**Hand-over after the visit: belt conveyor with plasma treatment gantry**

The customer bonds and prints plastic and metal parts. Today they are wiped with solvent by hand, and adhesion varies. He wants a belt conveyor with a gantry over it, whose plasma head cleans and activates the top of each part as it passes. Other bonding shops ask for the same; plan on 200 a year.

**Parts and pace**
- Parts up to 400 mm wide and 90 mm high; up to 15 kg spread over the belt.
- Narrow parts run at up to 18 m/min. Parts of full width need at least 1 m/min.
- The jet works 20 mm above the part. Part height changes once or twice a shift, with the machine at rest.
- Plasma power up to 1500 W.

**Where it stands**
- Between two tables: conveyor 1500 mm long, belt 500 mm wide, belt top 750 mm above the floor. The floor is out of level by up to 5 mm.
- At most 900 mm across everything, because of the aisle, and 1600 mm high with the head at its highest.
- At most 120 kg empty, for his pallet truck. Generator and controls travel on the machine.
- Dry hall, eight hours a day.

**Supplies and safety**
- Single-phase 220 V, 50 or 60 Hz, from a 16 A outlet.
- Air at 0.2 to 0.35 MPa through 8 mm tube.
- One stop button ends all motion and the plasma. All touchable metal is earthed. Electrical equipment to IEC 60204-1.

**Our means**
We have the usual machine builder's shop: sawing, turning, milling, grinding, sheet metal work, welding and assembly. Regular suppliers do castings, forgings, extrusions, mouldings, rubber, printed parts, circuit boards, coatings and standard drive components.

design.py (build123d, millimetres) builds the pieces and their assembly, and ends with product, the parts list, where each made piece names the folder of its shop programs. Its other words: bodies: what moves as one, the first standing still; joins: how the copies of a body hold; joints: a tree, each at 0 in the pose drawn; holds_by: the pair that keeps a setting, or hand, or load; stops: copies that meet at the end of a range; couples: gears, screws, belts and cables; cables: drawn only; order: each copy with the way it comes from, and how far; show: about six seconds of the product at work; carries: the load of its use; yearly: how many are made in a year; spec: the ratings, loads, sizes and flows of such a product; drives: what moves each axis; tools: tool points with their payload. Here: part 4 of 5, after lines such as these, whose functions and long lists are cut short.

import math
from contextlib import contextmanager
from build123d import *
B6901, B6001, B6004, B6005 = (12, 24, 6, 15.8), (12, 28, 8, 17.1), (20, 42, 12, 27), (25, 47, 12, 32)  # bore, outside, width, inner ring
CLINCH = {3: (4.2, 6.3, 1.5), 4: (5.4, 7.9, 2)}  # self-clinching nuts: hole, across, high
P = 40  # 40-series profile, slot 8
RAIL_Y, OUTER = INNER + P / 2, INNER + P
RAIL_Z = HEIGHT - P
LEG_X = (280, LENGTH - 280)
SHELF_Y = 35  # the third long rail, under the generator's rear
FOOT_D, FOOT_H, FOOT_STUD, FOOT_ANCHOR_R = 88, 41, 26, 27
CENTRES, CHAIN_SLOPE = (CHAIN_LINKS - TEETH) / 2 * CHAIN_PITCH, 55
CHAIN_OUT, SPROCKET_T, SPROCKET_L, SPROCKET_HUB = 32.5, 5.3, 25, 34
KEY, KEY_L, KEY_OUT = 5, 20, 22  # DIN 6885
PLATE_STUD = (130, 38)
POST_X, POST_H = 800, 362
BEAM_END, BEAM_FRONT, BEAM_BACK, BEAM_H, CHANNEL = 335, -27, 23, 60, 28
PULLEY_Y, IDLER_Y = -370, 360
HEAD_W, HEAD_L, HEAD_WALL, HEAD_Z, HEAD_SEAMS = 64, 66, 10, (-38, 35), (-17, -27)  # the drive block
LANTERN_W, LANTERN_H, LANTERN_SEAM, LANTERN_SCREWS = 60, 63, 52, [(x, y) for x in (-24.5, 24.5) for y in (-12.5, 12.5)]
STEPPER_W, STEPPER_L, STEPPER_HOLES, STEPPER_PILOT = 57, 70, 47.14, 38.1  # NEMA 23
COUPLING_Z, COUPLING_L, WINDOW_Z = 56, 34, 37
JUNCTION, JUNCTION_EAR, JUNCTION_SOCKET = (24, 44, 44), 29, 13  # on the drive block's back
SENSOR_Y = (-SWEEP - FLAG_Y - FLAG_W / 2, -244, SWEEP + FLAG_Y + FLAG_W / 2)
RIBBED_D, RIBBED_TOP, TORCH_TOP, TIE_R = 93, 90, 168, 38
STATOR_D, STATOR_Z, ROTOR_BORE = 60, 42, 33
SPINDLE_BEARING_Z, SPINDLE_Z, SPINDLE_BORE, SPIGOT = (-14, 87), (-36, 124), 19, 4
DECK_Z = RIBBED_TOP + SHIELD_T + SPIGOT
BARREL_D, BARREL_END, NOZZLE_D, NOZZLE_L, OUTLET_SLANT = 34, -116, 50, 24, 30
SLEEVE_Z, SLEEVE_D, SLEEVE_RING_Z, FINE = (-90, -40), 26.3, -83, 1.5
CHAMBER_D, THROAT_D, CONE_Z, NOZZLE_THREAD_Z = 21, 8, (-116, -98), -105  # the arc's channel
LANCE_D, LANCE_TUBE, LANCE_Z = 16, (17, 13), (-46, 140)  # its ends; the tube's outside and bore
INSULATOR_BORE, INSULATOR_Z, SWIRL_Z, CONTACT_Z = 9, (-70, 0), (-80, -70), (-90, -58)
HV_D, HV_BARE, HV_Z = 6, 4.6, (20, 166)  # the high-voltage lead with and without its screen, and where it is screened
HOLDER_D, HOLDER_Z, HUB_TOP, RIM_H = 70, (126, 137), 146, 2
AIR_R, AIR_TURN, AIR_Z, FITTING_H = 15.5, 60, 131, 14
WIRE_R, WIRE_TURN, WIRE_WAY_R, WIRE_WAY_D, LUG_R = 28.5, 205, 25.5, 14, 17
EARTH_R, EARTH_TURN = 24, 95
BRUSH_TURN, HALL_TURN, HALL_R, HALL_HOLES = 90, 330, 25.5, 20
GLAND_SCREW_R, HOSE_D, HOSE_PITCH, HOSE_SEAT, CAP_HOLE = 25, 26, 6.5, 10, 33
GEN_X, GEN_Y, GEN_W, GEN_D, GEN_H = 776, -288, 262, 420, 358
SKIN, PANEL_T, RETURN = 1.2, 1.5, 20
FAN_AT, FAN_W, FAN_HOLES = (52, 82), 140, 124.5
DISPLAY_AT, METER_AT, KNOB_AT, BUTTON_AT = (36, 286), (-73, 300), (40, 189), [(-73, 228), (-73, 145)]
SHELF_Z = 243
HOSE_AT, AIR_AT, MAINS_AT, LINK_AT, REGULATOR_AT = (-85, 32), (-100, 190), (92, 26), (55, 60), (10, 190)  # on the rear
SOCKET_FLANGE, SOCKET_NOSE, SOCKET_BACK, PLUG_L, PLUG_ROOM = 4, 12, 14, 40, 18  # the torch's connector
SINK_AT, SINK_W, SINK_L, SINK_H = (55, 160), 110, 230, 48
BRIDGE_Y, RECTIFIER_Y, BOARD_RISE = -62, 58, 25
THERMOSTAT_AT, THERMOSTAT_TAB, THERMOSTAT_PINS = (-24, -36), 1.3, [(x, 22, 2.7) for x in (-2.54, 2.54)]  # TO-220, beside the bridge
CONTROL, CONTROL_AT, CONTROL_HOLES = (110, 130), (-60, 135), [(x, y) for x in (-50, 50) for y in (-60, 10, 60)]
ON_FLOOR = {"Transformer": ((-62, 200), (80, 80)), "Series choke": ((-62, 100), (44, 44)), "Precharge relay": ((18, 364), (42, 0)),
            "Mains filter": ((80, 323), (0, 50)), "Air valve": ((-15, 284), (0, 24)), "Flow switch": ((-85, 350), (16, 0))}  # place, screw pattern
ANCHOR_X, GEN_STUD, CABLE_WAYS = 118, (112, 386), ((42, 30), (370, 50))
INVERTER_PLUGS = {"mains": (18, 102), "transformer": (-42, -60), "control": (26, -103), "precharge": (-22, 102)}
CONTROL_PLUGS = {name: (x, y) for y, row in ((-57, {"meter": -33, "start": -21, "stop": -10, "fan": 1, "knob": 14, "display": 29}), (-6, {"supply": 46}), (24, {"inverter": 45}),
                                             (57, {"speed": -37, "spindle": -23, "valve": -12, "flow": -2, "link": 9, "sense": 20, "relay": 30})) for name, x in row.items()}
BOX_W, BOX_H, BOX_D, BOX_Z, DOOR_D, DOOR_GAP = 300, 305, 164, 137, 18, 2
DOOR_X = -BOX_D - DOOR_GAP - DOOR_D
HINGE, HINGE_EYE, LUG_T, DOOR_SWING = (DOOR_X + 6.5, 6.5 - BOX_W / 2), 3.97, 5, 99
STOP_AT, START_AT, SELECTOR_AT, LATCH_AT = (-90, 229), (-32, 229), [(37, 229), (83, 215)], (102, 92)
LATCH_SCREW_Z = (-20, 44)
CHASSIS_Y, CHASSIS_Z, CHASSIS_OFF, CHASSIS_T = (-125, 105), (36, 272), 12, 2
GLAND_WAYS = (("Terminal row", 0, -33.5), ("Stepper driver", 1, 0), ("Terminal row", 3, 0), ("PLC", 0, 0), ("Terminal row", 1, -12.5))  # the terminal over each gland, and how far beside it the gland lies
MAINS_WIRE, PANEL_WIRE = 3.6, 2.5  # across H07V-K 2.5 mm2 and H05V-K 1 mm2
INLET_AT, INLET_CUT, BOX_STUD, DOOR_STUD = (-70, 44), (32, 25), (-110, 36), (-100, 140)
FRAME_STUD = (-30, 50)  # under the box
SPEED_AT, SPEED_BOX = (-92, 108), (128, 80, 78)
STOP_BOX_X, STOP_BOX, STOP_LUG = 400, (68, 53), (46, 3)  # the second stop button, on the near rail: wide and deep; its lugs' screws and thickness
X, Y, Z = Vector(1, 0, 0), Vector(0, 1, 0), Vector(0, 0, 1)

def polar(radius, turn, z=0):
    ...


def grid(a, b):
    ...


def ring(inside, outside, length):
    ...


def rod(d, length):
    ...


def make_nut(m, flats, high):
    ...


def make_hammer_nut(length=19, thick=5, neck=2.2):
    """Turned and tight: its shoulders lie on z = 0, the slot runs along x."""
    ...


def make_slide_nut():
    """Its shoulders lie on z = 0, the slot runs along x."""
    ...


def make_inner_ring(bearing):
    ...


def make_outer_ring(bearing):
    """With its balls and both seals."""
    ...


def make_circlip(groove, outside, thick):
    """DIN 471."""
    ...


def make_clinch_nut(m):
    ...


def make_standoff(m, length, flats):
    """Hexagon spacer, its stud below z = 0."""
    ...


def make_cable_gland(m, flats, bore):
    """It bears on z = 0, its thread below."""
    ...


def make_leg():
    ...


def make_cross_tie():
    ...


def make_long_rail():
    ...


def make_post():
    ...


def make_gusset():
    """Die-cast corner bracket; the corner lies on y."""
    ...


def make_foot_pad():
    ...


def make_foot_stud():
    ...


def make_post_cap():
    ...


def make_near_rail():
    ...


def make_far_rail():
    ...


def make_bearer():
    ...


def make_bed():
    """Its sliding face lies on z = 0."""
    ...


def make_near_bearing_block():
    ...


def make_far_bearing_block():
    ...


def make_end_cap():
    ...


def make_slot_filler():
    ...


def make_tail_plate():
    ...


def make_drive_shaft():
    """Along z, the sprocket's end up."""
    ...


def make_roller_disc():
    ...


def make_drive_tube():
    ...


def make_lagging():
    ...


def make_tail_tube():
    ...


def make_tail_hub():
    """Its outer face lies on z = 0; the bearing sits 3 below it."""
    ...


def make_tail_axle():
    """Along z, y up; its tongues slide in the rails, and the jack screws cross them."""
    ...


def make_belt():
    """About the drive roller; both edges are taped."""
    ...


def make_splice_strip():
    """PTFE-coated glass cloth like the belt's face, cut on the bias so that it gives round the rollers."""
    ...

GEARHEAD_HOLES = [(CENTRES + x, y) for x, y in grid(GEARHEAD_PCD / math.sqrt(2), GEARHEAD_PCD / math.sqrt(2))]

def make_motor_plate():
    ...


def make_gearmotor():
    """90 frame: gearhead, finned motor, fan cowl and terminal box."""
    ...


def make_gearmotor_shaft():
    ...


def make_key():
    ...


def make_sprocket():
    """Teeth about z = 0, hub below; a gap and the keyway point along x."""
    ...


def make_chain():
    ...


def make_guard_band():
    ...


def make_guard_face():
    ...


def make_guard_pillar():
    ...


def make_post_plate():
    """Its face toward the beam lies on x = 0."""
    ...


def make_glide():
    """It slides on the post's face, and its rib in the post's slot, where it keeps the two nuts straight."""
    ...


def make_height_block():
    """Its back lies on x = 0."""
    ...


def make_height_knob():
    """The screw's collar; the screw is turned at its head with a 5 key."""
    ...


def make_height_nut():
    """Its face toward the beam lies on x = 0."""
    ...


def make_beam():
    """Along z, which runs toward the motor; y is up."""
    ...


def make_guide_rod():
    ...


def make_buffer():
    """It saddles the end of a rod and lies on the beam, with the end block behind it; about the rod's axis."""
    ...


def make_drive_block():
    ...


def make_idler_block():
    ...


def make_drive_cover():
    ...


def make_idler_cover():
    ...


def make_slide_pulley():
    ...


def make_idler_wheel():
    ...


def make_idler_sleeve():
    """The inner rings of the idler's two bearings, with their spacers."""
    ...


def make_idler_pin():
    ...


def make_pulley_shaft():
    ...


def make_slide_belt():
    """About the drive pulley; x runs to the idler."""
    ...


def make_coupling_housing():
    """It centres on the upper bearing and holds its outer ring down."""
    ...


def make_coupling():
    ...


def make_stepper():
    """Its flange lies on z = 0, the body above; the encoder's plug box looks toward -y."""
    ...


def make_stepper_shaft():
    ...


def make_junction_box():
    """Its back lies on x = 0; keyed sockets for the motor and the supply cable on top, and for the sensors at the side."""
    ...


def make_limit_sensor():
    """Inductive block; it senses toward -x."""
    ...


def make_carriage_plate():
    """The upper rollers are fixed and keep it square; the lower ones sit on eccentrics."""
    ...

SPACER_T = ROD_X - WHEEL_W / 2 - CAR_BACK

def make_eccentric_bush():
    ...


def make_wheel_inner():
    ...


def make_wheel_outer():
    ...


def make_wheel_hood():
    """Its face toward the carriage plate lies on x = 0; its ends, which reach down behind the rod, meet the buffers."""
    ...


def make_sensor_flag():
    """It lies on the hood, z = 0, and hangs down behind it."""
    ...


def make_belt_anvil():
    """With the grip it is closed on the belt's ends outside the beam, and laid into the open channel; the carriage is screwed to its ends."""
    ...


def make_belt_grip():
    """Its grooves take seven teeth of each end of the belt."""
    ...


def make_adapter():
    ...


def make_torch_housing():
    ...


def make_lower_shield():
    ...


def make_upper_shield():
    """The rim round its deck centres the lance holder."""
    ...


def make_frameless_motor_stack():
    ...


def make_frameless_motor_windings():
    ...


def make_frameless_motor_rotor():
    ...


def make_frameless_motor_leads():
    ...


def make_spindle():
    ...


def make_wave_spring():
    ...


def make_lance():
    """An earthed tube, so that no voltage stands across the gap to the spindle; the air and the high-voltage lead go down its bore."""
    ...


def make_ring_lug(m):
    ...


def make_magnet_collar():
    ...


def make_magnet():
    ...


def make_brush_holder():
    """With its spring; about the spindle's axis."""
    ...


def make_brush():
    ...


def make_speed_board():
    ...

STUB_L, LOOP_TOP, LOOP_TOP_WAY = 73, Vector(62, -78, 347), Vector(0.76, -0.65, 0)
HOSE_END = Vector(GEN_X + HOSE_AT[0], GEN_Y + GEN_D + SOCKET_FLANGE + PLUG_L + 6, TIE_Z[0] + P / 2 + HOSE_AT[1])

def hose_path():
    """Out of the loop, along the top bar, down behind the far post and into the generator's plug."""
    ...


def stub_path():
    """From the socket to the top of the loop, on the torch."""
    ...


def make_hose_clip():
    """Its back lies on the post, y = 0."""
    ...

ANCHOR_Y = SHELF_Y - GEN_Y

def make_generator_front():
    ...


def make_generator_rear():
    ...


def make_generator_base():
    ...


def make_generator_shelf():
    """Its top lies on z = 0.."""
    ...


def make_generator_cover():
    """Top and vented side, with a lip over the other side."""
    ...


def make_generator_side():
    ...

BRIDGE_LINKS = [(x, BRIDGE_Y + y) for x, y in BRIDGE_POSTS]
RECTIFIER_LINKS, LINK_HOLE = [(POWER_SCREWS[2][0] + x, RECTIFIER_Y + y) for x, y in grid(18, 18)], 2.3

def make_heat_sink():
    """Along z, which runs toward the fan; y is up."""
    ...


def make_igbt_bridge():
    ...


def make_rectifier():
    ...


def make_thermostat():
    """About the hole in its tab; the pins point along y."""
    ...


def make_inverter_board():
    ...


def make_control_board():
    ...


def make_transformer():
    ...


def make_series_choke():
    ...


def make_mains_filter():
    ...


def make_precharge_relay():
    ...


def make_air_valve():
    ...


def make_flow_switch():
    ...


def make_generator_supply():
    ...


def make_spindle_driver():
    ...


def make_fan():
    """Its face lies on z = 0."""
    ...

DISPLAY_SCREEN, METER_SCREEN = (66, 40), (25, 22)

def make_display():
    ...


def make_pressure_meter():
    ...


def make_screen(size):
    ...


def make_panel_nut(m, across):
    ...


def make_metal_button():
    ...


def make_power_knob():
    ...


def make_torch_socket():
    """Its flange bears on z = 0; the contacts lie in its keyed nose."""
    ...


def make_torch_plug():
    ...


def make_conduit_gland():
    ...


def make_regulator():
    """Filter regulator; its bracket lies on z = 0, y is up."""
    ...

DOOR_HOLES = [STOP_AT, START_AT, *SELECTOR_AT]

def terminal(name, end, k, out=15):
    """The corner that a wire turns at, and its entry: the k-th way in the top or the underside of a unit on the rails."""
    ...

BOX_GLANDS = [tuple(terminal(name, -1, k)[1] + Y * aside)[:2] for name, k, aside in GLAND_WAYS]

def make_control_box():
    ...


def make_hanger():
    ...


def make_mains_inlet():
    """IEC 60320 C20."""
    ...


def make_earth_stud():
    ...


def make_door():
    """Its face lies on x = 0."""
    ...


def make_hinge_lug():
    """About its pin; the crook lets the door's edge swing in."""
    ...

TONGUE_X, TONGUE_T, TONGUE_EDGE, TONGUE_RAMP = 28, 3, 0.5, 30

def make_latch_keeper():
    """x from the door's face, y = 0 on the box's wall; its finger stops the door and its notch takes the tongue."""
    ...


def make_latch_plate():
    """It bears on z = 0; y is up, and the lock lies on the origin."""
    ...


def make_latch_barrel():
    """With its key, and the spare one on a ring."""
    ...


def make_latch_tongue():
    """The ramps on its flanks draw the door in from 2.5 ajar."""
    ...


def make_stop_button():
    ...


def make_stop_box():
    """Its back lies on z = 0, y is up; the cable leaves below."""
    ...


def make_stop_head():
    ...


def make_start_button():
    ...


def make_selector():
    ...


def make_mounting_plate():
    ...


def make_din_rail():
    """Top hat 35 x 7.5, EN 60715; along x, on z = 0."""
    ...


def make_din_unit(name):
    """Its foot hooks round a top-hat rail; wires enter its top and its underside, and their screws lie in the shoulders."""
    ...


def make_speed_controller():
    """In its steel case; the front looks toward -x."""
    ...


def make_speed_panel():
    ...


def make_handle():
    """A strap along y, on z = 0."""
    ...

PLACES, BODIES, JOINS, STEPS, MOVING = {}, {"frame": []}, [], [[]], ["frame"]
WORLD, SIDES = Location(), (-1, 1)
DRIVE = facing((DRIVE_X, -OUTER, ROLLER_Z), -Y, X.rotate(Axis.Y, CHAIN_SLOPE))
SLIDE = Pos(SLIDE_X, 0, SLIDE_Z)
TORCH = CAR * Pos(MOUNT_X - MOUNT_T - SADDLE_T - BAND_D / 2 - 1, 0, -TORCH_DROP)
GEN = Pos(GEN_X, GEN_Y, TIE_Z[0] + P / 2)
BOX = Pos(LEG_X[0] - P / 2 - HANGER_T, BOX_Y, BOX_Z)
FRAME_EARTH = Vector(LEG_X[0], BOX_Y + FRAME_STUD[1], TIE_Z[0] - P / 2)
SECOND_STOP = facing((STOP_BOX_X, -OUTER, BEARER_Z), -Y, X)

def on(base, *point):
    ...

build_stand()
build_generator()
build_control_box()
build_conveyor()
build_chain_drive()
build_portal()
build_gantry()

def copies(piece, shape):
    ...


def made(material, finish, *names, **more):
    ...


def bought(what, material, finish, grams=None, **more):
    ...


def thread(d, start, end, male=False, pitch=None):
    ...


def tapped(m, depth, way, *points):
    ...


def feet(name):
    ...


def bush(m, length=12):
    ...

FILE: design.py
def unit(what, *parts):
    """The parts of one bought unit: name, material, finish, grams and, if it has any, threads."""
    return {name: bought(what, material, finish, grams, **({"threads": rest[0]} if rest else {})) for name, material, finish, grams, *rest in parts}


PROFILE, BLACK, WHITE = "aluminium 6063-T6", "#17181a paint", "#eceef0 paint"
STANDARD = {"Cap screw": "ISO4762", "Button screw": "ISO7380", "Set screw": "ISO4026", "Nut": "ISO4032", "Thin nut": "ISO4035", "Washer": "ISO7089"}
PIECES = {
    **made(PROFILE, "aluminium", "Leg", threads=tapped(8, 28, -Z, (0, 0, 0))),
    **made(PROFILE, "aluminium", "Cross tie", "Long rail", "Post", "Near rail", "Far rail", "Bearer", "Heat sink"),
    **made(PROFILE, "black anodised", "Beam", "Torch housing"),
    **made("aluminium 6061-T6", "aluminium", "Near bearing block", "Far bearing block", "Tail plate", "Adapter", "Hose socket", "Belt anvil", "Belt grip", "Magnet collar"),
    **made("aluminium 6061-T6", "black anodised", "Post plate", "Height block", "Height knob", "Drive block", "Idler block", "Drive cover", "Idler cover", "Coupling housing", "Carriage plate",
           "Wheel hood", "Mount plate", "Clamp plate", "Clamp band", "Lower shield", "Upper shield", "Torch cap", "Hose clip"),
    **made("aluminium 6061-T6", "black anodised", "Barrel", threads=[thread(24, (0, 0, SPINDLE_BEARING_Z[0] - 8), (0, 0, SLEEVE_Z[1]), False, FINE), thread(28, (0, 0, BARREL_END), (0, 0, BARREL_END + 13), False, FINE)]),
    **made("aluminium 5052-H32", WHITE, "Guard face", "Guard band"),
    **made("aluminium 6061-T6", WHITE, "Guard pillar"),
    **made("steel DC01", WHITE, "Generator base", "Generator front", "Generator rear", "Generator shelf", "Generator cover", "Generator side", "Control box", "Door"),
    **made("mild steel S235", WHITE, "Motor plate", "Hinge lug", "Latch keeper", "Hanger"),
    **made("mild steel S235", "zinc steel", "Drive shaft", "Drive tube", "Roller disc", "Tail tube", "Tail hub", "Tail axle", "Latch tongue"),
    **made("steel DC01", "blackened steel", "Sensor flag"),
    **made("galvanised steel DX51D", "zinc steel", "Mounting plate"),
    **made("stainless steel 304", "stainless steel", "Bed", "Handle", "Lance"),
    **made("stainless steel 303", "stainless steel", "Pulley shaft", "Idler pin", "Eccentric bush"),
    **made("stainless steel 303", "stainless steel", "Spindle", threads=[thread(24, (0, 0, SPINDLE_Z[0]), (0, 0, SPINDLE_Z[0] + 12), True, FINE)]),
    **made("stainless steel 303", "chrome", "Nozzle", threads=[thread(28, (0, 0, NOZZLE_THREAD_Z), (0, 0, BARREL_END + 3), True, FINE)]),  # polished, not plated
    **made("brass C360", "brass", "Height nut"),
    **made("acetal (POM)", "black plastic", "Glide"),
    **made("brass C360", "brass", "Lance head", threads=[thread(8, (0, 0, CONTACT_Z[0]), (0, 0, CONTACT_Z[0] + 12), True)]),
    **made("copper", "copper", "Electrode", threads=[thread(8, (0, 0, 0), (0, 0, -12))]),
    **made("aluminium 6061-T6", "aluminium", "Lance holder", threads=[thread(10, (0, 0, HUB_TOP), (0, 0, LANCE_Z[1] + 0.5), False, 1.5)]),
    **made("rubber NBR", "black rubber", "Lagging"),
    **made("rubber NBR", "#e0442c plastic", "Buffer"),
    **made("fabric", "#c9ccd0 plastic", "Splice strip"),
    **made("FR4", "#1d6b35 plastic", "Inverter board", "Control board", "Speed board"),
    **{name: {"bought": STANDARD[name.rpartition(" ")[0]] + " " + name.rpartition(" ")[2], "finish": "stainless steel"} for name in PLACES if name.rpartition(" ")[0] in STANDARD},
    **{f"Cap screw M{m}x{length}": bought(f"socket screw M{m} x {length}, threaded up to the head, with a locking patch", "stainless steel", "stainless steel", threads=[thread(m, (0, 0, 0), (0, 0, -length), True)])
       for m, length in ((6, 150), (8, 80))},
    **{f"Panel nut M{m}": bought(f"panel nut M{m}", "brass", "nickel", threads=[thread(m, (0, 0, 0), (0, 0, 4), False, bush(m)[0]["pitch"])]) for m in (10, 16, 19, 22, 32)},
    "Gusset": bought("die-cast corner bracket 40 x 40, slot 8", "aluminium A380", "aluminium"),
    "Black gusset": bought("die-cast corner bracket 40 x 40, slot 8, black", "aluminium A380", BLACK),
    "Hammer nut": bought("hammer nut for profile 40, slot 8, M6, steel", "mild steel", "zinc steel", 4.6, threads=tapped(6, 7.2, Z, (0, 0, 2.2))),
    "Slide nut": bought("sliding T-slot nut for profile 40, slot 8, M6 x 12, steel", "mild steel", "zinc steel", threads=tapped(6, 8.2, Z, (0, 0, 2.2))),
    "Bearer nut": bought("hammer nut for profile 30, slot 8, M6, steel", "mild steel", "zinc steel", 3, threads=tapped(6, 5.5, Z, (0, 0, 1.5))),
    **unit("levelling foot M8, stud 8.8, base 88, 200 kg", ("Foot pad", "PA6", "black plastic", 110), ("Foot stud", "steel", "blackened steel", 52, [thread(8, (0, 0, FOOT_H), (0, 0, FOOT_H + FOOT_STUD), True)])),
    "Post cap": bought("profile end cap 40 x 40", "PA6", "black plastic"),
    "End cap": bought("profile end cap 40 x 80", "PA6", "#d4d6d8 plastic"),
    "Slot filler": bought("slot cover strip, slot 8", "TPE", "black plastic"),
    "Cable clip": bought("cable holder for slot 8, cable 7", "PA6", "black plastic"),
    "Conveyor belt": bought("conveyor belt, two-ply cloth with a PTFE face, 500 x 2971, taped edges", "fabric", "#a9613f plastic", 3400, flexible=True),
    **{f"{name} bearing {side} ring": {"bought": f"BEARING {size}"} for name, size in (("Roller", 6004), ("Lower pulley", 6901), ("Upper pulley", 6001), ("Spindle", 6005)) for side in ("inner", "outer")},
    "Circlip 20": bought("circlip 20 x 1.2, DIN 471", "spring steel", "blackened steel"),
    "Circlip 12": bought("circlip 12 x 1, DIN 471", "spring steel", "blackened steel"),
    **unit("speed-control gear motor 220 V 120 W, 90 frame, in-line gearbox 15:1, with tachogenerator",
           ("Gearmotor", "aluminium and steel", "#b9bcc0 paint", 4600, tapped(6, 16, Z, *[(x - CENTRES, y, 0) for x, y in GEARHEAD_HOLES])), ("Gearmotor shaft", "steel", "steel", 80)),
    "Key": bought("feather key 5 x 5 x 20, round ends, DIN 6885", "steel C45", "steel"),
    "Sprocket": bought("finished-bore sprocket, 15 teeth for 06B-1, bore 15 with keyway and set screw hole", "steel C45", "steel", 165, threads=tapped(6, 7.2, X, (SPROCKET_HUB / 2, 0, KEY_OUT - CHAIN_OUT))),
    "Chain": bought("roller chain 06B-1, simplex, 60 pitches", "steel", "grey steel", 234),
    "Guide rod": bought("hardened and ground guide shaft 10 h6 x 670", "hardened shaft steel", "chrome"),
    **unit("U-groove track roller bearing 6 x 24 x 11 for a 10 rod", ("Track roller inner ring", "bearing steel", "steel", 6), ("Track roller outer ring", "bearing steel", "steel", 22)),
    "Slide belt": bought("timing belt HTD 5M, 15 wide, by the metre, cut to 1550", "rubber", "#34363a plastic", 85, flexible=True),
    "Slide pulley": bought("timing pulley HTD 5M, 18 teeth, 15 mm belt, bore 12", "aluminium", "aluminium", 32, threads=tapped(4, 5, X, (11, 0, 15))),
    **unit("toothed idler HTD 5M, 18 teeth, on two ball bearings, bore 10", ("Idler wheel", "aluminium and steel", "aluminium", 36), ("Idler sleeve", "steel", "steel", 22)),
    "Coupling": bought("jaw coupling 25 x 34, bores 8 and 10, 5 N m", "aluminium", "aluminium", 36, threads=tapped(4, 7.5, X, (12.5, 0, 7), (12.5, 0, COUPLING_L - 7))),
    **unit("closed-loop stepper motor NEMA 23, 2 N m, 24 V 4 A, 1000-line encoder", ("Stepper motor", "steel", BLACK, 1150), ("Stepper shaft", "steel", "ground steel", 16)),
    "Limit sensor": bought("inductive sensor 18 x 22, 24 V PNP, 4 mm", "PBT", "black plastic", 20),
    "Junction box": bought("die-cast junction box 44 x 44 x 24 with three keyed sockets, earthed", "aluminium", BLACK, 90),
    "Roller spacer": bought("spacer ring 6.2 x 11 x 2.5", "steel", "zinc steel"),
    **unit("frameless torque motor 60 x 10, bore 33, 0.5 N m, Hall sensors", ("Stator", "laminated silicon steel", "steel", 67.9), ("Stator windings", "copper, potted", "copper", 70),
           ("Rotor", "steel ring with neodymium magnets", "nickel", 53.6), ("Stator leads", "copper wire in ptfe, glass-epoxy board", "green", 2.4)),
    "Wave spring": bought("wave washer 40 x 46.5, 2.6 free, 90 N at 1.5", "spring steel", "blackened steel", 3, flexible=True),
    "Magnet": {"bought": "MAGNET 4x2"},
    **unit("carbon brush 4 x 4 x 11 in its spring holder", ("Brush holder", "brass", "brass", 14), ("Earthing brush", "carbon", "black plastic", 0.4)),
    "Board spacer": bought("nylon spacer 3.2 x 6 x 2", "PA6", "white plastic"),
    "Spacer M3": bought("hexagon standoff M3 x 25, male and female", "brass", "brass", threads=[thread(3, (0, 0, 0), (0, 0, -6), True), *tapped(3, 9, Z, (0, 0, BOARD_RISE))]),
    **{f"Clinch nut M{m}": {"bought": f"CLINCH M{m}"} for m in CLINCH},
    "Clinch standoff M3": {"bought": "STANDOFF M3x10"},
    "Clinch standoff M4": {"bought": "STANDOFF M4x12"},
    "Hinge pin": {"bought": "ISO2338 4x8"},
    "Air fitting": bought("push-in fitting M5, tube 6, with sealing ring", "brass", "nickel", 4, threads=[thread(5, (0, 0, 0), (0, 0, -4), True)]),
    "Screen gland": bought("EMC cable gland M10, clamping 4 to 6.5, with sealing ring", "brass", "nickel", 9, threads=[thread(10, (0, 0, 0), (0, 0, -5), True, 1.5)]),
    "High-voltage lead": bought("screened high-voltage cable 20 kV, 1 mm2, 6 across, 100 pF a metre", "silicone and tinned copper", "red plastic", 10),
    "Ring lug": bought("ring terminal M4, 2.5 mm2", "copper", "tin", 2),
    "Lead bush": bought("push-in cable bushing, hole 14, bore 12.6, 12 long", "PA6", "black plastic"),
    "Earth lug": bought("toothed ring terminal M6, 2.5 mm2", "copper", "tin", 3),
    "Rotary seal": bought("dry-running shaft seal 16 x 25 x 4, PTFE lip in a steel case", "PTFE", "black plastic", 3),
    "Sleeve ring": {"bought": "ORING 26x1.5", "material": "rubber FKM"},
    "Insulator": bought("ground alumina tube 12.9 x 9 x 70", "ceramic", "white plastic", 18),
    "Ceramic sleeve": bought("alumina tube 26.3 x 21 x 45.5", "ceramic", "white plastic", 34),
    "Swirl ring": bought("alumina swirl ring for a plasma torch, bore 8", "ceramic", "white plastic", 6),
    "Hose run": bought("corrugated conduit 26, flexible", "rubber", "black rubber", 175, flexible=True),
    "Hose stub": bought("corrugated conduit 26, flexible, torch end", "rubber", "black rubber", 28, flexible=True),
    **{name: bought("nylon tie band 4.8 x 250, black" + where, "PA6", "black plastic", flexible=True) for name, where in (("Hose tie", ""), ("Post tie", ", on the post"))},
    "Torch socket": bought("keyed hybrid panel socket M32: coaxial contact 15 kV, air 6, earth, 3 x 15 A and 10 signal contacts", "brass and PTFE", "nickel", 110,
                           threads=bush(32) + [thread(40, (0, 0, SOCKET_FLANGE + SOCKET_NOSE), (0, 0, SOCKET_FLANGE), True, 1.5)]),
    "Torch plug": bought("keyed hybrid cable plug for that socket, with coupling nut M40 and entry M32", "brass and PTFE", "nickel", 140,
                         threads=[thread(40, (0, 0, 0), (0, 0, SOCKET_NOSE + 0.5), False, 1.5), thread(32, (0, 0, PLUG_L), (0, 0, PLUG_L - 12), False, 1.5)]),
    "Conduit gland": bought("conduit gland M32 for 26 conduit, with clip", "PA6", "black plastic", threads=bush(32, 10)),
    "Cable gland": bought("cable gland M16, clamping 5 to 10", "PA6", "black plastic", threads=bush(16, 8)),
    **unit("touch display 3.5 inch, 24 V 3 W, RS-485", ("Display", "ABS", "#222326 plastic", 150), ("Display screen", "glass", "#69707c plastic", 12)),
    **unit("digital pressure switch 0 to 1 MPa, 24 V", ("Pressure meter", "ABS", "#d8d8d6 plastic", 45), ("Pressure meter screen", "glass", "#2b3330 plastic", 2)),
    "Metal button": bought("metal push button 19, 24 V 2 A", "stainless steel", "chrome", 22, threads=bush(19)),
    "Power knob": bought("potentiometer 10k with knob", "ABS", "black plastic", 24, threads=bush(10)),
    "Fan": bought("fan 140 x 25, 24 V 5 W", "PBT", "black plastic", 190, threads=tapped(4, 25, Z, *[(x, y, 0) for x, y in grid(FAN_HOLES, FAN_HOLES)])),
    "Filter regulator": bought("air filter regulator 0.05 to 0.4 MPa, push-in 8 and 6", "aluminium", "#8d9299 paint", 230, threads=tapped(4, 8, -Z, (-12, 0, 0), (12, 0, 0))),
    "IGBT bridge": bought("IGBT half-bridge module 600 V 50 A", "PBT and copper", "white plastic", 160),
    "Rectifier": bought("bridge rectifier 1000 V 35 A", "epoxy", "black plastic", 20),
    "Thermostat": bought("bimetal thermostat TO-220, opens at 85 C, gold contacts 1 mA to 0.5 A, 48 V, isolated tab", "PPS and copper", "black plastic", 2),
    "Transformer": bought("potted ferrite high-voltage transformer 1700 W, 24 to 100 kHz, 1:14, 10 uH leakage, 15 kV peak, with sense winding", "epoxy, ferrite and copper", "#2a2a2c plastic", 3100, threads=feet("Transformer")),
    "Series choke": bought("potted ferrite choke 60 uH, 20 A, 45 A peak, litz wire", "epoxy, ferrite and copper", "#2a2a2c plastic", 620, threads=feet("Series choke")),
    "Flow switch": bought("air flow switch, closes above 35 L/min, push-in 6, reed contact 24 V", "aluminium", "aluminium", 60, threads=feet("Flow switch")),
    "Mains filter": bought("mains filter 250 V 16 A with fuse", "steel", "zinc steel", 220, threads=feet("Mains filter")),
    "Precharge relay": bought("power relay 30 A 250 V, 1 NO, coil 24 V 0.9 W, flange mount, push-on tabs", "PBT", "black plastic", 40, threads=feet("Precharge relay")),
    "Air valve": bought("solenoid valve 2/2, orifice 1.5, 24 V 4 W, push-in 6, with a gauge port", "aluminium", "aluminium", 130, threads=feet("Air valve")),  # it meters 50 to 75 L/min
    "Generator supply": bought("enclosed power supply 220 V to 24 V 350 W, with soft start", "aluminium", "aluminium", 760, threads=feet("Generator supply")),
    "Spindle driver": bought("brushless motor driver 24 V 15 A, Hall inputs", "aluminium", BLACK, 190, threads=feet("Spindle driver")),
    "Mains inlet": bought("mains inlet IEC 60320 C20, snap-in, 250 V 16 A", "PA6", "black plastic", 22),
    "Earth stud": bought("earth weld stud M4 x 8", "mild steel", "copper", threads=[thread(4, (0, 0, 9), (0, 0, 1), True)]),
    "DIN rail": bought("DIN rail 35 x 7.5, EN 60715", "steel", "zinc steel"),
    **{name: bought(what + ", with DIN rail clip", "PA6", colour + " plastic", grams) for name, what, colour, grams in (
        ("Breaker", "circuit breaker 2-pole C16", "white", 220), ("Contactor", "contactor 18 A, 3-pole with 1 NO, 24 V coil", "#55585c", 380), ("Control supply", "power supply 220 V to 24 V 150 W", "#8c9096", 330),
        ("Terminal row", "terminal blocks 2.5 mm2, ten with earth", "#9a9c9e", 70), ("Stepper driver", "closed-loop stepper driver 24 V 6 A", "black", 280), ("PLC", "PLC 24 V, 8 in, 4 relays, pulse output, RS-485", "#c9cacc", 260))},
    **unit("motor speed controller 220 V 120 W with capacitor, fuse and run input, in a case", ("Speed controller", "steel", WHITE, 620, tapped(4, 8, -Z, (-40, 0, 0), (40, 0, 0))), ("Speed panel", "ABS", "black plastic", 25)),
    "Stop button": bought("emergency stop button 22, latching, 2 NC, 250 V 10 A", "PC", "#d81e1e plastic", 45, threads=bush(22)),
    **unit("emergency stop button 40, latching, 2 NC, 250 V 10 A, in a box with two lugs and cable entry", ("Stop box", "PC", "#e6b81e plastic", 130), ("Stop head", "PC", "#d81e1e plastic", 20)),
    "Start button": bought("push button 22, 1 NO, 250 V 10 A", "PC", "black plastic", 35, threads=bush(22)),
    "Selector": bought("selector switch 22, 2 positions, 250 V 10 A", "PC", "black plastic", 38, threads=bush(22)),
    **unit("cabinet lock with plate, quarter turn, two keys", ("Latch plate", "zinc", "chrome", 120, tapped(4, 4.3, -Z, *[(0, z, 0) for z in LATCH_SCREW_Z])),
           ("Latch barrel", "zinc", "nickel", 42, tapped(4, 10, -Z, (0, 0, -TONGUE_X - 2.8)))),
}


def hinge(name, parent, body, at, axis, **more):
    return {"name": name, "type": "hinge", "on": parent, "moves": body, "at": at, "axis": axis, **more}


def at(base, *points):
    return [on(base, *p) for p in points]


def route(radius, *runs):
    """runs: a body, and corners on it; each corner is rounded as far as its neighbours allow."""
    corners = [(body, Vector(p)) for body, *points in runs for p in points]
    legs = [b[1] - a[1] for a, b in zip(corners, corners[1:])]
    ways = [leg.normalized() for leg in legs]
    want = [0] + [radius * math.tan(math.radians(u.get_angle(v)) / 2) for u, v in zip(ways, ways[1:])] + [0]
    room = [min(1, leg.length / max(a + b, 1)) for leg, a, b in zip(legs, want, want[1:])]
    through = [[*corners[0], ways[0]]]
    for k, (body, p) in enumerate(corners[1:], 1):
        cut = want[k] * min(room[k - 1:k + 1])
        for way, side in zip(ways[k - 1:k + 1], SIDES):
            if (p + way * side * cut - through[-1][1]).length > 0.5:
                through.append([body, p + way * side * cut, way])
    return through


def cable(d, *runs, radius=None, finish="black rubber"):
    return {"d": d, "finish": finish, "through": route(radius or 4.5 * d, *runs)}


def wire(d, base, *corners, finish="red plastic"):
    return cable(d, ("frame", *at(base, *corners)), finish=finish)


def umbilical():
    """The conduit's middle, from the torch into the generator's plug: body, point, way."""
    stub, run = stub_path().moved(TORCH), hose_path()
    turn = run.edges().filter_by(GeomType.CIRCLE)[0]
    start = run.param_at_point(turn @ 0) * run.length
    stations = (0, 40, 80, 120, 160, *[start + turn.length * k / 2 for k in range(3)], *range(int(start) + 120, int(run.length) - 200, 80), *[run.length - s for s in (170, 120, 70, 22)])
    return [*[["carriage", stub @ (s / stub.length), stub % (s / stub.length)] for s in (4, STUB_L, STUB_L + 50, STUB_L + 100, stub.length)],
            *[["frame", run @ (s / run.length), run % (s / run.length)] for s in stations], ["frame", HOSE_END - Y * (PLUG_ROOM + 6), -Y]]


UMBILICAL = umbilical()


def lead(d, turn, end, finish, off=6.6):
    """One core of the conduit, from the corners end (radius, height) in the torch's head to the plug."""
    side, along = polar(1, turn), []
    for body, p, way in UMBILICAL:
        side = (side - way * side.dot(way)).normalized()
        along.append([body, p + side * off, way])
    head = route(3.3 * d, ("carriage", *[on(TORCH, *polar(r, turn, z)) for r, z in end + [(off, TORCH_TOP + 3)]], along[0][1]))
    return {"d": d, "finish": finish, "through": head + along[1:]}


def from_socket(x, z):
    """A contact on the back of the torch's socket."""
    return Vector(HOSE_AT[0] + x, GEN_D - SOCKET_BACK, HOSE_AT[1] + z)


def ahead(corners, x):
    """Corners from in front of the units to a terminal."""
    return [Vector(x, corners[0].Y, corners[0].Z), *corners]

def link(a, b, finish, x=None, d=PANEL_WIRE):
    """Straight across the room beside the units, or by way of x in front of them."""
    a, b = (ahead(terminal(*end), x) if x else terminal(*end) for end in (a, b))
    return wire(d, BOX, *a[::-1], *b, finish=finish)


def from_gland(k):
    """From under a gland of the control box up to its terminal."""
    name, way, aside = GLAND_WAYS[k]
    end = terminal(name, -1, way, 12)
    return at(BOX, *[(*BOX_GLANDS[k], z) for z in (UNDER_BOX - BOX_Z, -20)], *([(*BOX_GLANDS[k], 20), *end] if aside else end[1:]))


def from_door(place, depth, to, k):
    """A switch's pair of wires, with slack across the hinge."""
    end, y = terminal(*to), HINGE[1] + 26 + 3 * k
    return cable(3, ("door", *at(BOX, (DOOR_X + depth, *place), (DOOR_X + 54, *place), (DOOR_X + 54, place[0], 186 - 4 * k), (DOOR_X + 16, y, 186 - 4 * k), (DOOR_X + 16, y, 110))),
                 ("frame", *at(BOX, (DOOR_X + 30, y, 48), (-112 - 4 * k, y, 48), (-112 - 4 * k, y, end[0].Z), *ahead(end, -112 - 4 * k))), finish="#2a52b0 plastic")


def plug(name, rise=0):
    """On the generator's control or inverter board."""
    if name in CONTROL_PLUGS:
        return Vector(CONTROL_AT) + CONTROL_PLUGS[name] + Z * (SHELF_Z - SKIN + 11.6 + rise)
    return Vector(SINK_AT) + INVERTER_PLUGS[name] + Z * (PANEL_T + SINK_H + BOARD_RISE + 1.6 + rise)


def through_shelf(name, way, rise=32):
    """Corners from under the shelf, up a cable way, to a plug of the control board."""
    x, y = plug(name).X, CABLE_WAYS[way][0] + 9
    return [(x, y, SHELF_Z - 34), (x, y, plug(name, rise).Z), plug(name, rise), plug(name)]


BROWN, BLUE, GREEN, AIR = "#6b3d1e plastic", "#2a52b0 plastic", "#58a028 plastic", "#3c8fd8 plastic"
FACE_Y, PLUG_BOX = -OUTER - 3.6, on(SLIDE, 0, PULLEY_Y - STEPPER_W / 2 - 5.5, HEAD_Z[1] + LANTERN_H + STEPPER_L - 20)
SENSOR_TOP, INLET = BEAM_H / 2 + 16, Vector(INLET_AT[0], BOX_W / 2 - 28, INLET_AT[1])
SINK_TOP, UNDER_BOX = Vector(*SINK_AT, PANEL_T + SINK_H), BOX_Z - 46
JUNCTION_X = HEAD_W / 2 + JUNCTION[0] / 2
JUNCTION_TOP = on(SLIDE, JUNCTION_X, PULLEY_Y, JUNCTION[2] / 2 + 14)
VALVE_AT, FLOW_AT, PORT_Z = ON_FLOOR["Air valve"][0], ON_FLOOR["Flow switch"][0], PANEL_T + 17
RELAY_TOP = Vector(*ON_FLOOR["Precharge relay"][0], PANEL_T + 36)
THERMOSTAT_IN, THERMOSTAT_OUT = (SINK_TOP + THERMOSTAT_AT + pin for pin in THERMOSTAT_PINS)

# Supplies
#   220 V 16 A: inlet, two-pole breaker, contactor, terminal row, in 2.5 mm2 like their earth; from there the speed controller (1 A) and the generator (13 A).
#   24 V 6 A in the control box, ahead of the contactor: PLC, limit sensors, contactor coil, and through the third pole the stepper driver.
#   24 V 14 A in the generator: control board, display, pressure switch, fan, air valve, precharge relay and the spindle driver; from it the control board makes 15 V for the gates, and 5 V.
#   290 V 5.5 A: the rectifier charges the link through 47 ohm, which a relay bridges after 2 s; IGBT bridge, current transformer, series choke and the transformer's primary (16 A).
#   High voltage: at 78 kHz choke and lead ring up to 12 kV peak, which strikes the arc; at 24 to 35 kHz the control board then holds the current that the power knob sets, 1.5 kV and 1500 W at most.
#   The arc returns through nozzle, barrel, spindle, brush, lance holder and the lead's screen to the secondary's earthed end.
#   Earth: inlet, box, door, frame, terminal row; from there the motor, its plate, the slide's junction box and the generator, whose covers are masked under their screws.
#   The torch has an earth core of its own, beside the screen.
# Drives and inputs
#   Belt: speed controller, started by a relay of the PLC through two cores of its supply cable; one 7 mm cable with the motor's and the tachogenerator's cores.
#   Sweep: stepper driver, 4 A; one 7 mm cable with motor, encoder, sensor and earth cores to the junction box, where the motor and the three limit sensors plug in.
#   Spin: spindle driver, 12 A peak; phases and Hall cores in a screened cable in the conduit, beside the screened high-voltage lead, air, the speed board's screened lead and the earth.
#   Either stop button opens the contactor's coil, which cuts all three drives and the plasma, and its second contact makes the PLC drop their enables; the start button latches the contactor.
#   The flow switch behind the air valve, the heat sink's thermostat in series with it, and a current over 40 A peak, stop the inverter without the controller.
#   The selectors, belt and plasma, are PLC inputs; the PLC commands the generator over the RS-485 link.
CABLES = [
    {"d": HOSE_D, "finish": "black rubber", "through": UMBILICAL[4:6]},
    lead(HV_D, 0, [(0, HV_Z[1])], "red plastic", 0),
    lead(6, AIR_TURN, [(AIR_R, HOLDER_Z[1] + FITTING_H), (AIR_R, HOLDER_Z[1] + FITTING_H + 6)], AIR),
    lead(6, WIRE_TURN, [(25.5, STATOR_Z + 29.5), (25.5, STATOR_Z + 33.5), (WIRE_R, RIBBED_TOP - 7), (WIRE_R, HOLDER_Z[0] - 2)], "black plastic"),
    lead(3, HALL_TURN, [(WIRE_R, DECK_Z + 3.6), (WIRE_R, HOLDER_Z[0] + 2)], "grey plastic"),
    lead(3, EARTH_TURN + 2 * math.degrees(math.asin(LUG_R / 2 / EARTH_R)), [(EARTH_R, HOLDER_Z[1] + 5), (EARTH_R, HOLDER_Z[1] + 10)], GREEN),
    # from the torch's socket
    wire(HV_D, GEN, from_socket(0, 0), (HOSE_AT[0], 382, HOSE_AT[1]), (HOSE_AT[0], 382, 170), (-62, 230, 170), (-62, 230, 139.5)),
    wire(6, GEN, from_socket(-9, 4), (-94, 378, 36), (-80, 378, 200), (-80, 378, 255), (-80, 310, 255), finish="black plastic"),
    wire(3, GEN, from_socket(7, 7), (-78, 392, 39), (-78, 392, 150), *through_shelf("speed", 1, 40), finish="grey plastic"),
    wire(3, GEN, from_socket(10, -3), (-75, 392, 29), (40, 396, 44), (*GEN_STUD, 44), (*GEN_STUD, 10.5), finish=GREEN),
    # cross slide
    cable(6, ("slide", PLUG_BOX, PLUG_BOX + (0, -2, -14), (762, -420, 1092), JUNCTION_TOP + (0, -30, 48), JUNCTION_TOP + (0, -JUNCTION_SOCKET, 24), JUNCTION_TOP - Y * JUNCTION_SOCKET)),
    cable(7, ("slide", JUNCTION_TOP + Y * JUNCTION_SOCKET, JUNCTION_TOP + (0, JUNCTION_SOCKET, 36), (846, -311, 1057)),  # slack for the height setting
          ("frame", (850, -309, 972), (796, -355, 944), (808, -327, 904), (POST_X, FACE_Y, 876), (POST_X, FACE_Y, RAIL_Z - P / 2), (LEG_X[0], FACE_Y, RAIL_Z - P / 2), (LEG_X[0], FACE_Y, 300), (312, FACE_Y, 252),
           (312, -205, 186), (246, -130, 180), (228, -90, UNDER_BOX), *from_gland(1)), radius=34),
    cable(3, ("slide", *at(SLIDE, (16, SENSOR_Y[0] - 9, SENSOR_TOP - 6), (16, -324, SENSOR_TOP - 6), (JUNCTION_X, -324, SENSOR_TOP - 6), (JUNCTION_X, -324, 0), (JUNCTION_X, PULLEY_Y + JUNCTION[1] / 2 + 8, 0)))),
    *[cable(3, ("slide", *at(SLIDE, (16, a + 9, SENSOR_TOP - 12), (16, b - 9, SENSOR_TOP - 12)))) for a, b in zip(SENSOR_Y, SENSOR_Y[1:])],
    # belt drive
    cable(7, ("frame", *at(DRIVE, (CENTRES + 15, 54, -50), (CENTRES + 42, 54, -50)), (250, -247, 392), (196, -247, 392), (150, -190, 470), (108, -110, 572), (68, -18, 498), (44, 114, 389), (30, 204, 300), (32, 222, 232),
              (84, 262, 256), (110, 300, 400), (150, 306, 480), on(BOX, -107, SPEED_AT[1] + SPEED_BOX[1] / 2, 343)), radius=60),
    cable(7, ("frame", on(BOX, -132, SPEED_AT[1] - SPEED_BOX[1] / 2, 319), (125, 140, 456), (106, 56, 528), (122, -10, 506), (146, -66, 450), (211, -85, 331), (250, -120, 210), (250, -140, 112), (227, -90, UNDER_BOX),
              *from_gland(0)), radius=60),
    wire(2.5, DRIVE, (*PLATE_STUD, -9), (*PLATE_STUD, -50), (CENTRES - 55, 56, -50), (CENTRES - 35, 56, -50), finish=GREEN),
    # second stop button
    cable(7, ("frame", *at(SECOND_STOP, (0, -STOP_BOX[0] / 2 - 12, 30), (0, -90, 30)), (LEG_X[0] + P / 2 + 3.6, -RAIL_Y, 590), (LEG_X[0] + P / 2 + 3.6, -RAIL_Y, 300),
              (318, -192, 190), (246, -92, 184), (242, -56, UNDER_BOX), *from_gland(4))),
    # control box to generator
    cable(8, ("frame", *from_gland(2)[::-1], (330, SHELF_Y - 5, UNDER_BOX), (400, SHELF_Y - 5, 125), *at(GEN, (MAINS_AT[0], ANCHOR_Y - 5, -45), (MAINS_AT[0], GEN_D + 60, -45), (MAINS_AT[0], GEN_D + 60, MAINS_AT[1]),
              (MAINS_AT[0], 368, MAINS_AT[1])))),
    cable(5, ("frame", *from_gland(3)[::-1], (330, SHELF_Y + 10, UNDER_BOX), (400, SHELF_Y + 10, 127), *at(GEN, (LINK_AT[0], ANCHOR_Y + 10, -43), (LINK_AT[0], GEN_D + 50, -43), (LINK_AT[0], GEN_D + 50, LINK_AT[1]),
              (LINK_AT[0], 379, LINK_AT[1]), (LINK_AT[0], 379, 150), *through_shelf("link", 1, 56)))),
    # inside the control box
    *[wire(MAINS_WIRE, BOX, INLET + X * dx, INLET + (dx, -16, 0), (-126, 90, 62 + dx / 3), (-126, end[0].Y, 62 + dx / 3), *ahead(end, -126), finish=colour)
      for dx, end, colour in ((-6.5, terminal("Breaker", 1, 0), BROWN), (6.5, terminal("Breaker", 1, 3), BLUE))],
    wire(MAINS_WIRE, BOX, INLET, INLET - Y * 24, (BOX_STUD[0], 96, 36), (*BOX_STUD, 36), (*BOX_STUD, 10.2), finish=GREEN),
    wire(MAINS_WIRE, BOX, (BOX_STUD[0], BOX_STUD[1] - 3.5, 4), (BOX_STUD[0], -51.5, 14), *ahead(terminal("Terminal row", -1, 5), BOX_STUD[0]), finish=GREEN),
    wire(MAINS_WIRE, WORLD, on(BOX, *FRAME_STUD, -9), on(BOX, *FRAME_STUD, -34), FRAME_EARTH - (LUG_R, 0, 27), FRAME_EARTH - (LUG_R, 0, 5), finish=GREEN),
    from_door(DOOR_STUD, 10.2, ("Terminal row", 1, 5), 5) | {"finish": GREEN},
    *[link(*ends, d=MAINS_WIRE) for ends in (
        (("Breaker", -1, 0), ("Contactor", 1, 0), BROWN, -108), (("Breaker", -1, 3), ("Contactor", 1, 1), BLUE, -112),
        (("Contactor", -1, 0), ("Terminal row", 1, 0), BROWN), (("Contactor", -1, 1), ("Terminal row", 1, 3), BLUE))],
    *[link(*ends) for ends in (
        (("Breaker", -1, 1), ("Control supply", -1, 0), BROWN), (("Breaker", -1, 2), ("Control supply", -1, 1, 20), BLUE),
        (("Control supply", 1, 0), ("Contactor", 1, 2), "red plastic"), (("Contactor", -1, 2, 10), ("Stepper driver", 1, 0, 10), "red plastic"),
        (("Control supply", -1, 2, 8), ("Stepper driver", 1, 2, 8), "black plastic"), (("Control supply", -1, 4), ("PLC", 1, 4), "red plastic"),
        (("Control supply", -1, 6), ("PLC", 1, 6), "black plastic"), (("PLC", -1, 3, 24), ("Stepper driver", -1, 2), "grey plastic"),
        (("Control supply", 1, 3, 20), ("Contactor", 1, 3, 22), "black plastic"), (("PLC", -1, 5), ("Terminal row", -1, 2), "grey plastic", -104),
        (("Contactor", -1, 3, 6), ("Terminal row", 1, 1, 24), BLUE), (("Terminal row", 1, 4, 30), ("PLC", 1, 3, 30), BLUE))],  # the second stop button's two contacts
    *[from_door(place, 40, to, k) for k, (place, to) in enumerate(zip(DOOR_HOLES + [STOP_AT], (("Contactor", 1, 4), ("Contactor", -1, 4), ("PLC", 1, 0), ("PLC", 1, 1), ("PLC", 1, 2))))],
    # inside the generator
    wire(4, GEN, (92, 284, 26.3), (92, 284, 112), plug("mains", 36) - X * 11, plug("mains") - X * 11, finish=BROWN),
    wire(4, GEN, RELAY_TOP - (9, 7, 0), RELAY_TOP + (-9, -7, 75), plug("precharge", 36), plug("precharge"), finish=BROWN),
    wire(4, GEN, (68, 284, 26.3), (68, 284, 222), (68, 42, 222), (68, 42, 282), (68, 84, 282), (68, 84, 257), finish=BROWN),
    wire(MAINS_WIRE, GEN, (105, 345, 20), (120, 345, 20), (120, 366, 8), (GEN_STUD[0], GEN_STUD[1] - 3.5, 4.2), finish=GREEN),
    wire(2.5, GEN, (-26, 236, 121.5), (-26, 236, 140), (GEN_STUD[0] + 2, 372, 140), (GEN_STUD[0] + 2, 372, 8), (GEN_STUD[0], GEN_STUD[1] - 2, 8), finish=GREEN),
    wire(4, GEN, plug("transformer") - Y * 8, plug("transformer", 36) - Y * 8, (-42, 100, 112), (-42, 100, 69.5)),
    wire(4, GEN, (-82, 100, 69.5), (-82, 100, 145), (-82, 164, 145), (-82, 164, 121.5)),
    wire(4, GEN, plug("transformer") + Y * 8, plug("transformer", 70) + Y * 8, (-42, 164, 146), (-42, 164, 121.5)),
    *[wire(2, GEN, SINK_TOP + (x, y, z), SINK_TOP + (x, y, BOARD_RISE), finish="copper")
      for x, y, z in [(*at, 19) for at in BRIDGE_LINKS] + [(*at, 18) for at in RECTIFIER_LINKS]],
    wire(4, GEN, plug("control"), plug("control", 90), *through_shelf("inverter", 0, 44), finish="grey plastic"),
    *[wire(3, GEN, start, Vector(start.X, start.Y, 175), *through_shelf(name, 1, 46), finish="grey plastic")
      for name, start in (("relay", RELAY_TOP + (9, 7, 0)), ("sense", Vector(-26, 210, 121.5)), ("valve", Vector(*VALVE_AT, 63.5)), ("flow", Vector(*FLOW_AT, 35.5)))],
    wire(1.6, GEN, THERMOSTAT_IN, (THERMOSTAT_IN.X, 320, 56), (FLOW_AT[0] + 7, 320, 56), (FLOW_AT[0] + 7, FLOW_AT[1], 56), (FLOW_AT[0] + 7, FLOW_AT[1], 35.5), finish="grey plastic"),
    wire(1.6, GEN, THERMOSTAT_OUT, (THERMOSTAT_OUT.X, 326, 56), (THERMOSTAT_OUT.X, 326, 200), *[Vector(p) + X * 2.3 for p in through_shelf("flow", 1, 46)], finish="grey plastic"),
    wire(3, GEN, (34, 84, 257), (34, 84, 292), plug("supply", 38), plug("supply")),
    wire(4, GEN, (46, 84, 257), (46, 84, 300), (-20, 345, 300), (-20, 345, 255), (-20, 310, 255)),
    wire(3, GEN, (-45, 310, 255), (-45, 334, 255), (-45, 334, 286), plug("spindle", 33), plug("spindle"), finish="grey plastic"),
    *[wire(2.5, GEN, (x, y, z), (x, plug(name).Y, z), plug(name, 24), plug(name), finish="grey plastic") for name, (x, z), y in (("display", (0, 298), 30), ("meter", METER_AT, 34))],
    *[wire(3, GEN, (x, y, z), (x, CABLE_WAYS[0][0] + 9, z), *through_shelf(name, 0, 24)[z > 200:])
      for name, (x, z), y in (("start", BUTTON_AT[0], 34), ("stop", BUTTON_AT[1], 34), ("knob", KNOB_AT, 24))],
    *[wire(1.6, GEN * Pos(d, d, 0), (FAN_AT[0] - 66, 26, FAN_AT[1] + 40 + 2 * d), (FAN_AT[0] - 66, CABLE_WAYS[0][0] + 9, FAN_AT[1] + 40 + 2 * d),
           *[Vector(p) - Z * d * (k == 0) for k, p in enumerate(through_shelf("fan", 0, 24))], finish=finish) for d, finish in ((-1.25, "red plastic"), (1.25, "black plastic"))],
    # air: regulator, valve, flow switch and socket, and a branch from the valve's inlet to the pressure switch
    wire(6, GEN, (REGULATOR_AT[0] - 32, GEN_D + 24, 190), (-50, GEN_D + 24, 190), (-50, GEN_D + 80, 190), (AIR_AT[0], GEN_D + 80, 190), (AIR_AT[0], 385, 190), (40, VALVE_AT[1], 160), (40, VALVE_AT[1], PORT_Z), (12, VALVE_AT[1], PORT_Z), finish=AIR),
    wire(6, GEN, (-42, VALVE_AT[1], PORT_Z), (FLOW_AT[0], VALVE_AT[1], PORT_Z), (FLOW_AT[0], FLOW_AT[1] - 24, PORT_Z), finish=AIR),
    wire(6, GEN, (FLOW_AT[0], FLOW_AT[1] + 24, PORT_Z), (FLOW_AT[0], FLOW_AT[1] + 32, PORT_Z), from_socket(0, -9) - Y * 8, from_socket(0, -9), finish=AIR),
    wire(4, GEN, (-7, VALVE_AT[1] + 18, 17), (-7, 335, 17), (-44, 335, 17), (-44, 335, 200), (-96, 200, 222), (-96, 50, 222), (-84, 52, 288), (-84, 34, 288), finish=AIR),
]

if __name__ == "__main__":
    assembly = Compound(children=[
        *copies("Leg", make_leg()),  # Leg
        *copies("Foot pad", make_foot_pad()),  # Foot pad
        *copies("Foot stud", make_foot_stud()),  # Foot stud
        *copies("Thin nut M8", make_nut(8, 13, 4)),  # Thin nut M8
        *copies("Cross tie", make_cross_tie()),  # Cross tie
        *copies("Hammer nut", make_hammer_nut()),  # Hammer nut
        *copies("Gusset", make_gusset()),  # Gusset
        *copies("Black gusset", make_gusset()),  # Black gusset
        *copies("Long rail", make_long_rail()),  # Long rail
        *copies("Generator base", make_generator_base()),  # Generator base
        *copies("Clinch nut M3", make_clinch_nut(3)),  # Clinch nut M3
        *copies("Earth stud", make_earth_stud()),  # Earth stud
        *copies("Nut M4", make_nut(4, 7, 3.2)),  # Nut M4
        *copies("Generator front", make_generator_front()),  # Generator front
        *copies("Generator shelf", make_generator_shelf()),  # Generator shelf
        *copies("Clinch standoff M3", ring(3, 4.2, 10)),  # Clinch standoff M3
        *copies("Generator rear", make_generator_rear()),  # Generator rear
        *copies("Control board", make_control_board()),  # Control board
        *copies("Generator supply", make_generator_supply()),  # Generator supply
        *copies("Spindle driver", make_spindle_driver()),  # Spindle driver
        *copies("Display", make_display()),  # Display
        *copies("Display screen", make_screen(DISPLAY_SCREEN)),  # Display screen
        *copies("Pressure meter", make_pressure_meter()),  # Pressure meter
        *copies("Pressure meter screen", make_screen(METER_SCREEN)),  # Pressure meter screen
        *copies("Metal button", make_metal_button()),  # Metal button
        *copies("Panel nut M19", make_panel_nut(19, 25)),  # Panel nut M19
        *copies("Power knob", make_power_knob()),  # Power knob
        *copies("Panel nut M10", make_panel_nut(10, 15)),  # Panel nut M10
        *copies("Fan", make_fan()),  # Fan
        *copies("Conduit gland", make_conduit_gland()),  # Conduit gland
        *copies("Torch socket", make_torch_socket()),  # Torch socket
        *copies("Torch plug", make_torch_plug()),  # Torch plug
        *copies("Panel nut M32", make_panel_nut(32, 40)),  # Panel nut M32
        *copies("Cable gland", make_cable_gland(16, 20, 10)),  # Cable gland
        *copies("Panel nut M16", make_panel_nut(16, 22)),  # Panel nut M16
        *copies("Filter regulator", make_regulator()),  # Filter regulator
        *copies("Heat sink", make_heat_sink()),  # Heat sink
        *copies("IGBT bridge", make_igbt_bridge()),  # IGBT bridge
        *copies("Rectifier", make_rectifier()),  # Rectifier
        *copies("Thermostat", make_thermostat()),  # Thermostat
        *copies("Spacer M3", make_standoff(3, BOARD_RISE, 5.5)),  # Spacer M3
        *copies("Inverter board", make_inverter_board()),  # Inverter board
        *copies("Transformer", make_transformer()),  # Transformer
        *copies("Series choke", make_series_choke()),  # Series choke
        *copies("Mains filter", make_mains_filter()),  # Mains filter
        *copies("Air valve", make_air_valve()),  # Air valve
        *copies("Flow switch", make_flow_switch()),  # Flow switch
        *copies("Precharge relay", make_precharge_relay()),  # Precharge relay
        *copies("Generator side", make_generator_side()),  # Generator side
        *copies("Generator cover", make_generator_cover()),  # Generator cover
        *copies("Control box", make_control_box()),  # Control box
        *copies("Hanger", make_hanger()),  # Hanger
        *copies("Hinge lug", make_hinge_lug()),  # Hinge lug
        *copies("Latch keeper", make_latch_keeper()),  # Latch keeper
        *copies("Clinch standoff M4", ring(4, 7.1, CHASSIS_OFF)),  # Clinch standoff M4
        *copies("Mains inlet", make_mains_inlet()),  # Mains inlet
        *copies("Speed controller", make_speed_controller()),  # Speed controller
        *copies("Speed panel", make_speed_panel()),  # Speed panel
        *copies("Handle", make_handle()),  # Handle
        *copies("Mounting plate", make_mounting_plate()),  # Mounting plate
        *copies("Clinch nut M4", make_clinch_nut(4)),  # Clinch nut M4
        *copies("DIN rail", make_din_rail()),  # DIN rail
        *copies("Breaker", make_din_unit("Breaker")),  # Breaker
        *copies("Contactor", make_din_unit("Contactor")),  # Contactor
        *copies("Control supply", make_din_unit("Control supply")),  # Control supply
        *copies("Terminal row", make_din_unit("Terminal row")),  # Terminal row
        *copies("Stepper driver", make_din_unit("Stepper driver")),  # Stepper driver
        *copies("PLC", make_din_unit("PLC")),  # PLC
        *copies("Earth lug", make_ring_lug(6)),  # Earth lug
        *copies("Door", make_door()),  # Door
        *copies("Stop button", make_stop_button()),  # Stop button
        *copies("Stop box", make_stop_box()),  # Stop box
        *copies("Stop head", make_stop_head()),  # Stop head
        *copies("Panel nut M22", make_panel_nut(22, 29)),  # Panel nut M22
        *copies("Start button", make_start_button()),  # Start button
        *copies("Selector", make_selector()),  # Selector
        *copies("Latch plate", make_latch_plate()),  # Latch plate
        *copies("Latch barrel", make_latch_barrel()),  # Latch barrel
        *copies("Latch tongue", make_latch_tongue()),  # Latch tongue
        *copies("Washer M4", ring(4.3, 9, 0.8)),  # Washer M4
        *copies("Hinge pin", rod(4, 8)),  # Hinge pin
        *copies("Near rail", make_near_rail()),  # Near rail
        *copies("Far rail", make_far_rail()),  # Far rail
        *copies("Bearer", make_bearer()),  # Bearer
        *copies("Bearer nut", make_hammer_nut(14.5, 4, 1.5)),  # Bearer nut
        *copies("Bed", make_bed()),  # Bed
        *copies("Drive shaft", make_drive_shaft()),  # Drive shaft
        *copies("Drive tube", make_drive_tube()),  # Drive tube
        *copies("Roller disc", make_roller_disc()),  # Roller disc
        *copies("Lagging", make_lagging()),  # Lagging
        *copies("Roller bearing inner ring", make_inner_ring(B6004)),  # Roller bearing inner ring
        *copies("Roller bearing outer ring", make_outer_ring(B6004)),  # Roller bearing outer ring
        *copies("Near bearing block", make_near_bearing_block()),  # Near bearing block
        *copies("Far bearing block", make_far_bearing_block()),  # Far bearing block
        *copies("End cap", make_end_cap()),  # End cap
        *copies("Tail tube", make_tail_tube()),  # Tail tube
        *copies("Tail hub", make_tail_hub()),  # Tail hub
        *copies("Tail axle", make_tail_axle()),  # Tail axle
        *copies("Circlip 20", make_circlip(19, 24.5, 1.2)),  # Circlip 20
        *copies("Slot filler", make_slot_filler()),  # Slot filler
        *copies("Tail plate", make_tail_plate()),  # Tail plate
        *copies("Conveyor belt", make_belt()),  # Conveyor belt
        *copies("Splice strip", make_splice_strip()),  # Splice strip
        *copies("Motor plate", make_motor_plate()),  # Motor plate
        *copies("Gearmotor", make_gearmotor()),  # Gearmotor
        *copies("Gearmotor shaft", make_gearmotor_shaft()),  # Gearmotor shaft
        *copies("Key", make_key()),  # Key
        *copies("Sprocket", make_sprocket()),  # Sprocket
        *copies("Chain", make_chain()),  # Chain
        *copies("Guard face", make_guard_face()),  # Guard face
        *copies("Guard pillar", make_guard_pillar()),  # Guard pillar
        *copies("Guard band", make_guard_band()),  # Guard band
        *copies("Post", make_post()),  # Post
        *copies("Slide nut", make_slide_nut()),  # Slide nut
        *copies("Post cap", make_post_cap()),  # Post cap
        *copies("Hose clip", make_hose_clip()),  # Hose clip
        *copies("Beam", make_beam()),  # Beam
        *copies("Guide rod", make_guide_rod()),  # Guide rod
        *copies("Carriage plate", make_carriage_plate()),  # Carriage plate
        *copies("Eccentric bush", make_eccentric_bush()),  # Eccentric bush
        *copies("Roller spacer", ring(6.2, 11, SPACER_T)),  # Roller spacer
        *copies("Track roller inner ring", make_wheel_inner()),  # Track roller inner ring
        *copies("Track roller outer ring", make_wheel_outer()),  # Track roller outer ring
        *copies("Washer M6", ring(6.4, 12, 1.6)),  # Washer M6
        *copies("Nut M6", make_nut(6, 10, 5.2)),  # Nut M6
        *copies("Wheel hood", make_wheel_hood()),  # Wheel hood
        *copies("Sensor flag", make_sensor_flag()),  # Sensor flag
        *copies("Belt anvil", make_belt_anvil()),  # Belt anvil
        *copies("Belt grip", make_belt_grip()),  # Belt grip
        *copies("Buffer", make_buffer()),  # Buffer
        *copies("Drive block", make_drive_block()),  # Drive block
        *copies("Idler block", make_idler_block()),  # Idler block
        *copies("Lower pulley bearing inner ring", make_inner_ring(B6901)),  # Lower pulley bearing inner ring
        *copies("Lower pulley bearing outer ring", make_outer_ring(B6901)),  # Lower pulley bearing outer ring
        *copies("Slide pulley", make_slide_pulley()),  # Slide pulley
        *copies("Idler wheel", make_idler_wheel()),  # Idler wheel
        *copies("Idler sleeve", make_idler_sleeve()),  # Idler sleeve
        *copies("Slide belt", make_slide_belt()),  # Slide belt
        *copies("Idler pin", make_idler_pin()),  # Idler pin
        *copies("Upper pulley bearing inner ring", make_inner_ring(B6001)),  # Upper pulley bearing inner ring
        *copies("Upper pulley bearing outer ring", make_outer_ring(B6001)),  # Upper pulley bearing outer ring
        *copies("Pulley shaft", make_pulley_shaft()),  # Pulley shaft
        *copies("Circlip 12", make_circlip(11.5, 15.5, 1)),  # Circlip 12
        *copies("Coupling housing", make_coupling_housing()),  # Coupling housing
        *copies("Coupling", make_coupling()),  # Coupling
        *copies("Stepper motor", make_stepper()),  # Stepper motor
        *copies("Stepper shaft", make_stepper_shaft()),  # Stepper shaft
        *copies("Drive cover", make_drive_cover()),  # Drive cover
        *copies("Idler cover", make_idler_cover()),  # Idler cover
        *copies("Limit sensor", make_limit_sensor()),  # Limit sensor
        *copies("Junction box", make_junction_box()),  # Junction box
        *copies("Post plate", make_post_plate()),  # Post plate
        *copies("Glide", make_glide()),  # Glide
        *copies("Height nut", make_height_nut()),  # Height nut
        *copies("Height block", make_height_block()),  # Height block
        *copies("Height knob", make_height_knob()),  # Height knob
        *copies("Adapter", make_adapter()),  # Adapter
        *copies("Torch housing", make_torch_housing()),  # Torch housing
        *copies("Stator", make_frameless_motor_stack()),  # Stator
        *copies("Stator windings", make_frameless_motor_windings()),  # Stator windings
        *copies("Stator leads", make_frameless_motor_leads()),  # Stator leads
        *copies("Spindle", make_spindle()),  # Spindle
        *copies("Rotor", make_frameless_motor_rotor()),  # Rotor
        *copies("Spindle bearing inner ring", make_inner_ring(B6005)),  # Spindle bearing inner ring
        *copies("Spindle bearing outer ring", make_outer_ring(B6005)),  # Spindle bearing outer ring
        *copies("Lower shield", make_lower_shield()),  # Lower shield
        *copies("Wave spring", make_wave_spring()),  # Wave spring
        *copies("Upper shield", make_upper_shield()),  # Upper shield
        *copies("Magnet collar", make_magnet_collar()),  # Magnet collar
        *copies("Magnet", make_magnet()),  # Magnet
        *copies("Brush holder", make_brush_holder()),  # Brush holder
        *copies("Earthing brush", make_brush()),  # Earthing brush
        *copies("Board spacer", ring(3.2, 6, 2)),  # Board spacer
        *copies("Speed board", make_speed_board()),  # Speed board

        *copies("Lance", make_lance()),  # Lance
